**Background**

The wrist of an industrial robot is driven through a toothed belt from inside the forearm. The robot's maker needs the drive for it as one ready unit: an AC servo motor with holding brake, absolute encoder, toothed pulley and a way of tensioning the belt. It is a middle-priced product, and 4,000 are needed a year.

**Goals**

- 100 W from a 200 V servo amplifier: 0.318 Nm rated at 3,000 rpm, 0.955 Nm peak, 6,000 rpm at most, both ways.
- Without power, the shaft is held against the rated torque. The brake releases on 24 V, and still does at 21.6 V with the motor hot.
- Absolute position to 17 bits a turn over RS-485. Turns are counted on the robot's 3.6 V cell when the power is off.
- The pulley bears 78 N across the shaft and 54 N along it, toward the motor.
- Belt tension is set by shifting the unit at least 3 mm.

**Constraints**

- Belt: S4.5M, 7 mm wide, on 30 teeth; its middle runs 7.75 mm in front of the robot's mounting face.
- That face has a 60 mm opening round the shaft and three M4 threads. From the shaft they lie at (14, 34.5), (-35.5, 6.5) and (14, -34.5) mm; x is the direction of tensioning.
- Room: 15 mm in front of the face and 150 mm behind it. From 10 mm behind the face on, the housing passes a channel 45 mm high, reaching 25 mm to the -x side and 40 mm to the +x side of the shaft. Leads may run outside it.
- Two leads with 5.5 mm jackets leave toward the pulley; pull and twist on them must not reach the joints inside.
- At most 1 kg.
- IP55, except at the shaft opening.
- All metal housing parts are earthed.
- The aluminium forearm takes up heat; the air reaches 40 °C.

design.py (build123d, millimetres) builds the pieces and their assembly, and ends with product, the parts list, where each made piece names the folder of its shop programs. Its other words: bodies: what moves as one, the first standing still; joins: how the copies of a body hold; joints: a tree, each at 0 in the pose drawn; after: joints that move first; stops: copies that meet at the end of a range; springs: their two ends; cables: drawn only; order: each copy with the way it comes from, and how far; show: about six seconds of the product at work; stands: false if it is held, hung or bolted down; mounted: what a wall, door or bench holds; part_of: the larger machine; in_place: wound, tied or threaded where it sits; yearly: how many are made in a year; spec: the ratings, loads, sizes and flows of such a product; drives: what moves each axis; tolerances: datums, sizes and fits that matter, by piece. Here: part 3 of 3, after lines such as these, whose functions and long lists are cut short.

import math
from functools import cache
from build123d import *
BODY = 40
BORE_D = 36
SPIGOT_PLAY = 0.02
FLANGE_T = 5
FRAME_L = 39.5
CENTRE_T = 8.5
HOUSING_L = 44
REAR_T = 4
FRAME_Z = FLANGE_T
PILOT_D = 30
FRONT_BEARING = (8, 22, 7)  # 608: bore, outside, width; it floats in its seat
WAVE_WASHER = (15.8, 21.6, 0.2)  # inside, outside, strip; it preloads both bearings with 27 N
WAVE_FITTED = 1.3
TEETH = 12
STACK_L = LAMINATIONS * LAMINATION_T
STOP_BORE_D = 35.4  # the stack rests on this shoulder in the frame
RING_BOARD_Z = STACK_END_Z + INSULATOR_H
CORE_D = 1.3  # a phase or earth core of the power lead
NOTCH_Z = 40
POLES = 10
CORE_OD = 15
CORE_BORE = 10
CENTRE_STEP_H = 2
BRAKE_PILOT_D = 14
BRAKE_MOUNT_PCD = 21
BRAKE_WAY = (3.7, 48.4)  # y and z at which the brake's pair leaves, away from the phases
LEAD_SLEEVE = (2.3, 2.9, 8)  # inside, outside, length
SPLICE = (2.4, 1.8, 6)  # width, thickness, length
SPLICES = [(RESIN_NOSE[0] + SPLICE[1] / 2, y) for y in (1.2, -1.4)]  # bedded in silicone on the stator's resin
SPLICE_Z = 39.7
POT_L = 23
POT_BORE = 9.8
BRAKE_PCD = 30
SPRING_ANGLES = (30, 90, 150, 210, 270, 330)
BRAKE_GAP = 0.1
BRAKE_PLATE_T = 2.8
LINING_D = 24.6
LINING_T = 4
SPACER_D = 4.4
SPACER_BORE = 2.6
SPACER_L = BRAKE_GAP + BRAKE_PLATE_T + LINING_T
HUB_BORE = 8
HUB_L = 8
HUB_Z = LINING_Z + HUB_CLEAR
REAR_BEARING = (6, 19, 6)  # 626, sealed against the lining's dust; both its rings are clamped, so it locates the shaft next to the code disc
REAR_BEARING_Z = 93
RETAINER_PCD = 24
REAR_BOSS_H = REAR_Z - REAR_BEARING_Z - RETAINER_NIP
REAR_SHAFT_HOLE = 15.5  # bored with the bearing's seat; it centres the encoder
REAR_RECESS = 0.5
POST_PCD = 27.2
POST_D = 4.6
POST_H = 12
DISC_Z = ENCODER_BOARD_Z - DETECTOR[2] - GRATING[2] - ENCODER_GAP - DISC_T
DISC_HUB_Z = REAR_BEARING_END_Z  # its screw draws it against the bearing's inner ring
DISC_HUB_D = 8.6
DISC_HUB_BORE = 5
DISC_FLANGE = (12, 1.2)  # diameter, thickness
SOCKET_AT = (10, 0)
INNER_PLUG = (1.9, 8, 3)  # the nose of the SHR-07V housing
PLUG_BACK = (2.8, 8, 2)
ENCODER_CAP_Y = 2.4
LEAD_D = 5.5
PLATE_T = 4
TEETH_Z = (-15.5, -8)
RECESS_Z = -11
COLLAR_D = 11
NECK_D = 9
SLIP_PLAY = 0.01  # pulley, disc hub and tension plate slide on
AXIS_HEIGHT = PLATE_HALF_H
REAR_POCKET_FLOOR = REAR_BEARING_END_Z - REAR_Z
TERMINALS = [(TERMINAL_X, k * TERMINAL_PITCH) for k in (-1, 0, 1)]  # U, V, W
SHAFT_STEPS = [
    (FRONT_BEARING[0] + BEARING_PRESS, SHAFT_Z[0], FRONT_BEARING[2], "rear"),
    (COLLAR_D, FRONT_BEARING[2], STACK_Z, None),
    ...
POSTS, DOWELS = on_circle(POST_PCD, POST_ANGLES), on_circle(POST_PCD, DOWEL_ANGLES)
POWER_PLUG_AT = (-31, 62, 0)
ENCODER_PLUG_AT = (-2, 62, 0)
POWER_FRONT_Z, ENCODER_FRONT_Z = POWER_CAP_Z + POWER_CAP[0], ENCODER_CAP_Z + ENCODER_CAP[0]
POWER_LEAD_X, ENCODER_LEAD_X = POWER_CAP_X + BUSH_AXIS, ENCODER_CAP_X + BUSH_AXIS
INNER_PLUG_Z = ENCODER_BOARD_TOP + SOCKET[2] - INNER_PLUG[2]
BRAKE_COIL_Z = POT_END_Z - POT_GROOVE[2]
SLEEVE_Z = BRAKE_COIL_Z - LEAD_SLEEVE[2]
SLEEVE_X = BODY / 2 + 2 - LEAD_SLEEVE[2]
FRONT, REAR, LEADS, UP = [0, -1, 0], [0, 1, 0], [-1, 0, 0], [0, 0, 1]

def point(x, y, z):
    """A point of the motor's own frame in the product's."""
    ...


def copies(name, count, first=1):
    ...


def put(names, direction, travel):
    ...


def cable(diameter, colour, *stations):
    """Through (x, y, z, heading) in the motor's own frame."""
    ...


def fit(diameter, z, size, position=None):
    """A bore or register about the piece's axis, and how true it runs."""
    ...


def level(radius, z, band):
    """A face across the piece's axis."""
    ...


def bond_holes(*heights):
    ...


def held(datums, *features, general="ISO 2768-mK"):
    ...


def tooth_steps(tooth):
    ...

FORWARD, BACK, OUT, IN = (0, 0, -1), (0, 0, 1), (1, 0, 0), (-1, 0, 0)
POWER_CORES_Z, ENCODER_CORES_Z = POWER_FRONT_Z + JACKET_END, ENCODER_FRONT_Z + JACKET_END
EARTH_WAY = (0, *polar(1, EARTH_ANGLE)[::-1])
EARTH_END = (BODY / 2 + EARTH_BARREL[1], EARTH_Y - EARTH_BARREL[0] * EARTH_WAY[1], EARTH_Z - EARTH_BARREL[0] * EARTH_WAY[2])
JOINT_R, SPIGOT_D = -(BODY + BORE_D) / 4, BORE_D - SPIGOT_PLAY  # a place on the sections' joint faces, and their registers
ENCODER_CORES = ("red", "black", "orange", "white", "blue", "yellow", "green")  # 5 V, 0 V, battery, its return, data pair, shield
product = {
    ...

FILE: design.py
    # Rails, all from the robot's cabinet, which holds their fuses and whose stop circuit cuts the phases and the brake supply:
    #   U, V, W: servo amplifier, 200 V, 0.91 A rated, 2.8 A peak -> power plug, power lead (0.3 mm2) -> connection board -> twelve coils in star
    #   earth: power plug, power lead -> ring terminal on the centre bracket -> bonding pins -> the other four sections
    #   24 V, 0.25 A: brake relay with its surge suppressor -> power plug, a pair in the power lead -> two splices -> brake coil
    #   5 V, 0.15 A: servo amplifier -> encoder plug, encoder lead -> encoder board -> 3.3 V for lamp, detector and line driver
    #   3.6 V, 10 uA: the robot's lithium cell -> encoder lead -> turn counter
    #   RS-485 pair and shield: encoder board -> encoder lead -> the amplifier's encoder input
    "cables": [
        cable(LEAD_D, "black", (POWER_LEAD_X, 0, POWER_CORES_Z, FORWARD), (POWER_LEAD_X, 0, 25, FORWARD), (27, -18.5, 6.5, (0.15, -1, 0)), (30, -37, 25, BACK),
              (-POWER_PLUG_AT[0], 4.8 - AXIS_HEIGHT, POWER_PLUG_AT[1], BACK)),
        cable(LEAD_D, "#3c4250", (ENCODER_LEAD_X, ENCODER_CAP_Y, ENCODER_CORES_Z, FORWARD), (ENCODER_LEAD_X, ENCODER_CAP_Y, 108, FORWARD), (23.2, -2.6, 97, (-0.05, -0.55, -1)), (24.6, -7.6, 82, (0.25, -0.1, -1)),
              (33, -7.5, 63, (0.55, 0, -0.85)), (45.5, -8, 44, (0.5, -0.25, -0.8)), (45, -24, 24, (-0.45, -0.75, -0.5)), (20, -38, 20, (-0.95, -0.15, 0.3)), (2, -38.4, 45, BACK),
              (-ENCODER_PLUG_AT[0], 3.6 - AXIS_HEIGHT, ENCODER_PLUG_AT[1], BACK)),
        *[cable(CORE_D, colour, (x, y, RING_BOARD_Z, FORWARD), (x, y, NOTCH_Z, FORWARD), (POWER_LEAD_X - 0.5, y * 0.65, POWER_CORES_Z, FORWARD)) for colour, (x, y) in zip(("red", "white", "blue"), TERMINALS)],
        cable(CORE_D, "green", (*EARTH_END, (0.3, *EARTH_WAY[1:])), (24.2, 4.3, 45.6, (1, 0.1, 0)), (28.1, 3.8, 41.5, FORWARD), (POWER_LEAD_X + 1.1, 1.4, POWER_CORES_Z, FORWARD)),
        *[cable(1, "yellow", (BRAKE_MOUNT_PCD / 2, side * 0.6, BRAKE_COIL_Z, FORWARD), (BRAKE_MOUNT_PCD / 2, side * 0.6, SLEEVE_Z, FORWARD),
                *[(x, BRAKE_WAY[0] + side * 0.6, BRAKE_WAY[1], OUT) for x in (SLEEVE_X, SLEEVE_X + LEAD_SLEEVE[2])], (*place, SPLICE_Z + SPLICE[2], FORWARD)) for side, place in zip((1, -1), SPLICES)],
        *[cable(1, "yellow", (x, y, SPLICE_Z, FORWARD), (POWER_LEAD_X + 1.2, y / 2 - 0.5, POWER_CORES_Z, FORWARD)) for x, y in SPLICES],
        # the encoder's cores lie in a loop, so that the cover lifts far enough to reach their plug
        *[cable(0.7, colour, (SOCKET_AT[0], SOCKET_AT[1] + n - 3, INNER_PLUG_Z + INNER_PLUG[2] + PLUG_BACK[2], BACK), (7.6, n - 3, 122.8, IN), (-6, n - 3, 120.4, IN), (-8.5, n - 3, 122.9, BACK),
                (-6, n - 3, 125.4, OUT), *[(x, ENCODER_CAP_Y + (n - 3) * 0.8, z, OUT) for x, z in ((11, 125.2), (18, 123.2), (21, 123.2))],
                (ENCODER_LEAD_X, ENCODER_CAP_Y + (n - 3) * 0.7, ENCODER_CORES_Z, FORWARD))
          for n, colour in enumerate(ENCODER_CORES)],
    ],
    "order": [
        {"put": ["Stator frame-1"]},
        {"group": "stator", "steps": [
            *[step for tooth in range(TEETH) for step in tooth_steps(tooth)],
            put("Connection board-1", REAR, 6),  # the teeth stand round a mandrel, which sizes the bore until the resin has set
        ]},
        put("@stator", REAR, 40),
        {"put": ["Stator encapsulation-1"], "in_place": "poured"},
        {"group": "rotor", "steps": [
            {"put": ["Shaft-1"]},
            put("Rotor core-1", REAR, 100),
            put(copies("Rotor magnet", POLES), REAR, 100),
            {"put": ["Rotor band-1"], "in_place": "wound"},
            put(["Front bearing inner ring-1", "Front bearing outer ring-1"], FRONT, 20),
        ]},
        put("@rotor", FRONT, 115),
        put("Key-1", UP, 4),
        put("Wave washer-1", FRONT, 12),
        put("Bonding pin-1", FRONT, 6),
        put("Front flange-1", FRONT, 20),
        {"group": "brake magnet", "steps": [
            {"put": ["Centre bracket-1"]},
            put("Brake magnet body-1", REAR, 5),
            put("Brake coil-1", REAR, 22),
            put("Brake lead sleeve-1", FRONT, 18),
            put(copies("Brake mounting screw, thread lock", 3), FRONT, 16),
            put("Brake lead sleeve-2", LEADS, 10),
        ]},
        put("Bonding pin-2", REAR, 6),
        put("@brake magnet", REAR, 70),
        put("Hub key-1", UP, 4),
        put(copies("Brake spring", len(SPRING_ANGLES)), REAR, 12),
        put(copies("Brake spacer", 3), REAR, 8),
        put("Brake armature-1", REAR, 28),
        put("Brake hub-1", REAR, 24),  # pressed with the shaft's front end on an anvil, as is the rear bearing
        put("Friction disc-1", REAR, 26),  # slid on by hand and in sight
        put("Brake back plate-1", REAR, 22),
        put(copies("Brake plate screw, thread lock", 3), REAR, 18),
        put("Bonding pin-3", REAR, 6),
        put("Brake housing-1", REAR, 60),
        put("Bonding pin-4", REAR, 6),
        {"group": "rear bearing", "steps": [
            {"put": ["Rear bracket-1"]},
            put(["Rear bearing inner ring-1", "Rear bearing outer ring-1"], FRONT, 8),
            put("Bearing retainer-1", FRONT, 4),
            put(copies("Retainer screw, thread lock", 3), FRONT, 8),
        ]},
        put("@rear bearing", REAR, 20),  # a sleeve pushes on the inner ring, through the bracket's hole
        put(copies("Tie screw", 2), REAR, 105),
        {"group": "encoder base", "steps": [{"put": ["Encoder base-1"]}, put(copies("Board dowel", len(DOWELS)), REAR, 6), put("Encoder lamp-1", FRONT, 18)]},
        put("@encoder base", REAR, 12),
        {"group": "disc hub", "steps": [{"put": ["Disc hub-1"]}, put("Turn count magnet-1", REAR, 4)]},
        put("@disc hub", REAR, 18),
        put("Disc hub screw, thread lock-1", REAR, 14),
        put("Encoder code disc-1", REAR, 8),  # nudged under a microscope until its track runs true to 0.003 on the turning shaft, then cured by light
        {"group": "reading head", "steps": [
            {"put": ["Encoder board-1"]},
            put("Encoder detector-1", FRONT, 4),  # detector and grating are set optically, in a jig that takes the board by its dowel holes
            put("Encoder grating-1", FRONT, 4),
            put(["Board socket-1", "Board plug-1"], REAR, 6),  # the plug comes later, on its lead through the cover's window
        ]},
        put("@reading head", REAR, 8),
        put(copies("Encoder screw, thread lock", 3), REAR, 20),
        put("Cover gasket-1", REAR, 22),
        put("Encoder cover-1", REAR, 22),
        put(copies("Cover screw, thread lock", 2), REAR, 32),
        put("Earth terminal-1", LEADS, 8),
        put("Earth spring washer-1", LEADS, 8),
        put("Earth screw-1", LEADS, 8),
        put(["Power cap gasket-1", "Encoder cap gasket-1"], LEADS, 8),
        put(copies("Lead bush", 2), LEADS, 8),
        put(copies("Lead grip ring", 2), LEADS, 8),
        *[put(name, LEADS, 8) for name in copies("Brake lead splice", len(SPLICES))],
        put(["Power lead cap-1", "Encoder lead cap-1"], LEADS, 12),
        put([*copies("Power cap screw, thread lock", 2), *copies("Encoder cap screw", 2)], LEADS, 16),
        put(["Power plug-1", "Encoder plug-1"], REAR, 20),  # plugs, bushes and grip rings come threaded and crimped on their leads
        put(["Rating label-1", "Inspection sticker-1"], UP, 5),
        put("Tension plate-1", FRONT, 12),
        put(copies("Motor spring washer", 2), REAR, 125),
        put(copies("Motor screw", 2), REAR, 135),
        {"group": "pulley", "steps": [{"put": ["Pulley-1"]}, put("Pulley flange-1", REAR, 10), put("Pulley flange-2", FRONT, 5)]},
        put("@pulley", FRONT, 14),
        put("Pulley washer-1", FRONT, 8),
        put("Pulley spring washer-1", FRONT, 8),
        put("Pulley screw-1", FRONT, 16),
    ],
    "show": [
        {"move": {"brake": BRAKE_GAP}, "seconds": 0.4},
        {"move": {"shaft": 720}, "seconds": 2.6},
        {"move": {"shaft": -180}, "seconds": 2},
        {"move": {"shaft": 0}, "seconds": 0.8},
        {"move": {"brake": 0}, "seconds": 0.4},
    ],
    "tolerances": {
        # the registers line up both bearings with the stator; the lengths set the preload and the brake hub's place
        "Front flange": held([(JOINT_R, FLANGE_T), ((STOP_BORE_D - SPIGOT_PLAY) / 2, FLANGE_T + 1)], fit(STOP_BORE_D - SPIGOT_PLAY, FLANGE_T + 1, "js7"), fit(FRONT_BEARING[1], FRONT_BEARING[2] / 2, "H7", 0.02),
                             fit(PILOT_D - SLIP_PLAY, -1, "js7", 0.04), level(WAVE_WASHER[0] / 2, -WAVE_FITTED, 0.05), level(JOINT_R, 0, 0.05), *bond_holes(FLANGE_T - 1)),
        "Stator frame": held([(JOINT_R, FRAME_L), (-BORE_D / 2, FRAME_L / 2)], fit(BORE_D, FRAME_L / 2, "H6"), fit(STOP_BORE_D, 2, "H7", 0.02), level(JOINT_R, 0, 0.05),
                             {"at": [BODY / 2, 0, POWER_FRONT_Z - FRAME_Z], "place": 0.1}, *bond_holes(1, FRAME_L - 1)),
        "Centre bracket": held([(JOINT_R, 0), (SPIGOT_D / 2, -0.6)], fit(SPIGOT_D, -0.6, "js7"), fit(SPIGOT_D, CENTRE_T + 1, "js7", 0.03), fit(BRAKE_PILOT_D, CENTRE_T, "H8", 0.05),
                               level(JOINT_R, CENTRE_T, 0.05), level(-BRAKE_PCD / 2, CENTRE_T + CENTRE_STEP_H, 0.05), {"at": [BODY / 2, 0, CENTRE_T - 1], "place": 0.05}, *bond_holes(1)),
        "Brake housing": held([(JOINT_R, HOUSING_L), (BORE_D / 2, HOUSING_L / 2)], fit(BORE_D, HOUSING_L / 2, "H7"), level(JOINT_R, 0, 0.05), *bond_holes(1, HOUSING_L - 1)),
        "Rear bracket": held([(JOINT_R, 0), (SPIGOT_D / 2, -0.8)], fit(SPIGOT_D, -0.8, "js7"), fit(REAR_BEARING[1], -1, "H7", 0.02), fit(REAR_SHAFT_HOLE, REAR_POCKET_FLOOR + 0.7, "H7", 0.02),
                             level((REAR_BEARING[1] + REAR_SHAFT_HOLE) / 4, REAR_POCKET_FLOOR, 0.02), level(POST_PCD / 2, REAR_T - REAR_RECESS, 0.02),
                             level(RETAINER_PCD / 2 - 1, -REAR_BOSS_H, 0.03), *bond_holes(1)),
        "Tension plate": held([(JOINT_R, PLATE_T)], fit(PILOT_D, PLATE_T / 2, "H8")),
        "Shaft": held([(REAR_BEARING[0] / 2 + 0.5, REAR_BEARING_Z)], *[fit(diameter, (max(start, 0) + end) / 2, "js5") for diameter, start, end, ground in SHAFT_STEPS if ground],
                      level(COLLAR_D / 2 - 0.5, FRONT_BEARING[2], 0.05), level(NECK_D / 2 - 0.3, HUB_Z, 0.05), general="ISO 2768-fH"),
        "Rotor core": held([(CORE_OD / 2 - 1, 0), (CORE_BORE / 2, STACK_L / 2)], fit(CORE_BORE, STACK_L / 2, "H6"), fit(CORE_OD, STACK_L / 2, "h8", 0.02)),
        "Brake hub": held([(HUB_BORE / 2 + 1, 0)], fit(HUB_BORE, HUB_L / 2, "H6")),
        "Brake magnet body": held([(-BRAKE_PCD / 2 - 1, 0)], fit(BRAKE_PILOT_D - SPIGOT_PLAY, -0.6, "js8"), level(POT_BORE / 2 + 1, POT_L, 0.05)),
        # these three set the brake's gap
        **{name: held([(r, 0)], level(r, length, band)) for name, r, length, band in (
            ("Brake spacer", (SPACER_BORE + SPACER_D) / 4, SPACER_L, 0.02), ("Friction disc", LINING_D / 2 - 2, LINING_T, 0.02), ("Brake armature", LINING_D / 2 - 2, BRAKE_PLATE_T, 0.01))},
        # these two, with the rear bracket, set the encoder's gap and centre its reading head
        "Disc hub": held([(DISC_HUB_D / 2 - 1, 0), (DISC_HUB_BORE / 2, 3)], fit(DISC_HUB_BORE, 3, "H7"), level(DISC_FLANGE[0] / 2 - 0.5, DISC_Z - DISC_HUB_Z, 0.02)),
        "Encoder base": held([(POST_PCD / 2, 0), ((REAR_SHAFT_HOLE - SPIGOT_PLAY) / 2, -0.5)], fit(REAR_SHAFT_HOLE - SPIGOT_PLAY, -0.5, "js7"), level(POST_D / 3 - POST_PCD / 2, POST_H, 0.02),
                             *[{"at": [x, y, POST_H - 2], "size": "H7", "position": 0.03} for x, y in DOWELS]),
    },
    "stands": False,
    "mounted": ["Tension plate-1"],
    "part_of": "industrial robot's wrist drive",
    "spec": {
        "grams": 900,
        "volts": 200,
        "watts": 100,
        "ip": 55,  # but for the shaft opening, which has only the bearing's shield
        "rpm": 6000,
        "loads": [
            {"on": "Pulley-1", "newtons": 78, "way": [1, 0, 0], "at": point(0, 0, sum(TEETH_Z) / 2)},
            {"on": "Pulley-1", "newtons": 54, "way": REAR, "at": point(0, 0, RECESS_Z)},
            {"joint": "shaft", "newton_metres": 0.955},
        ],
    },
}
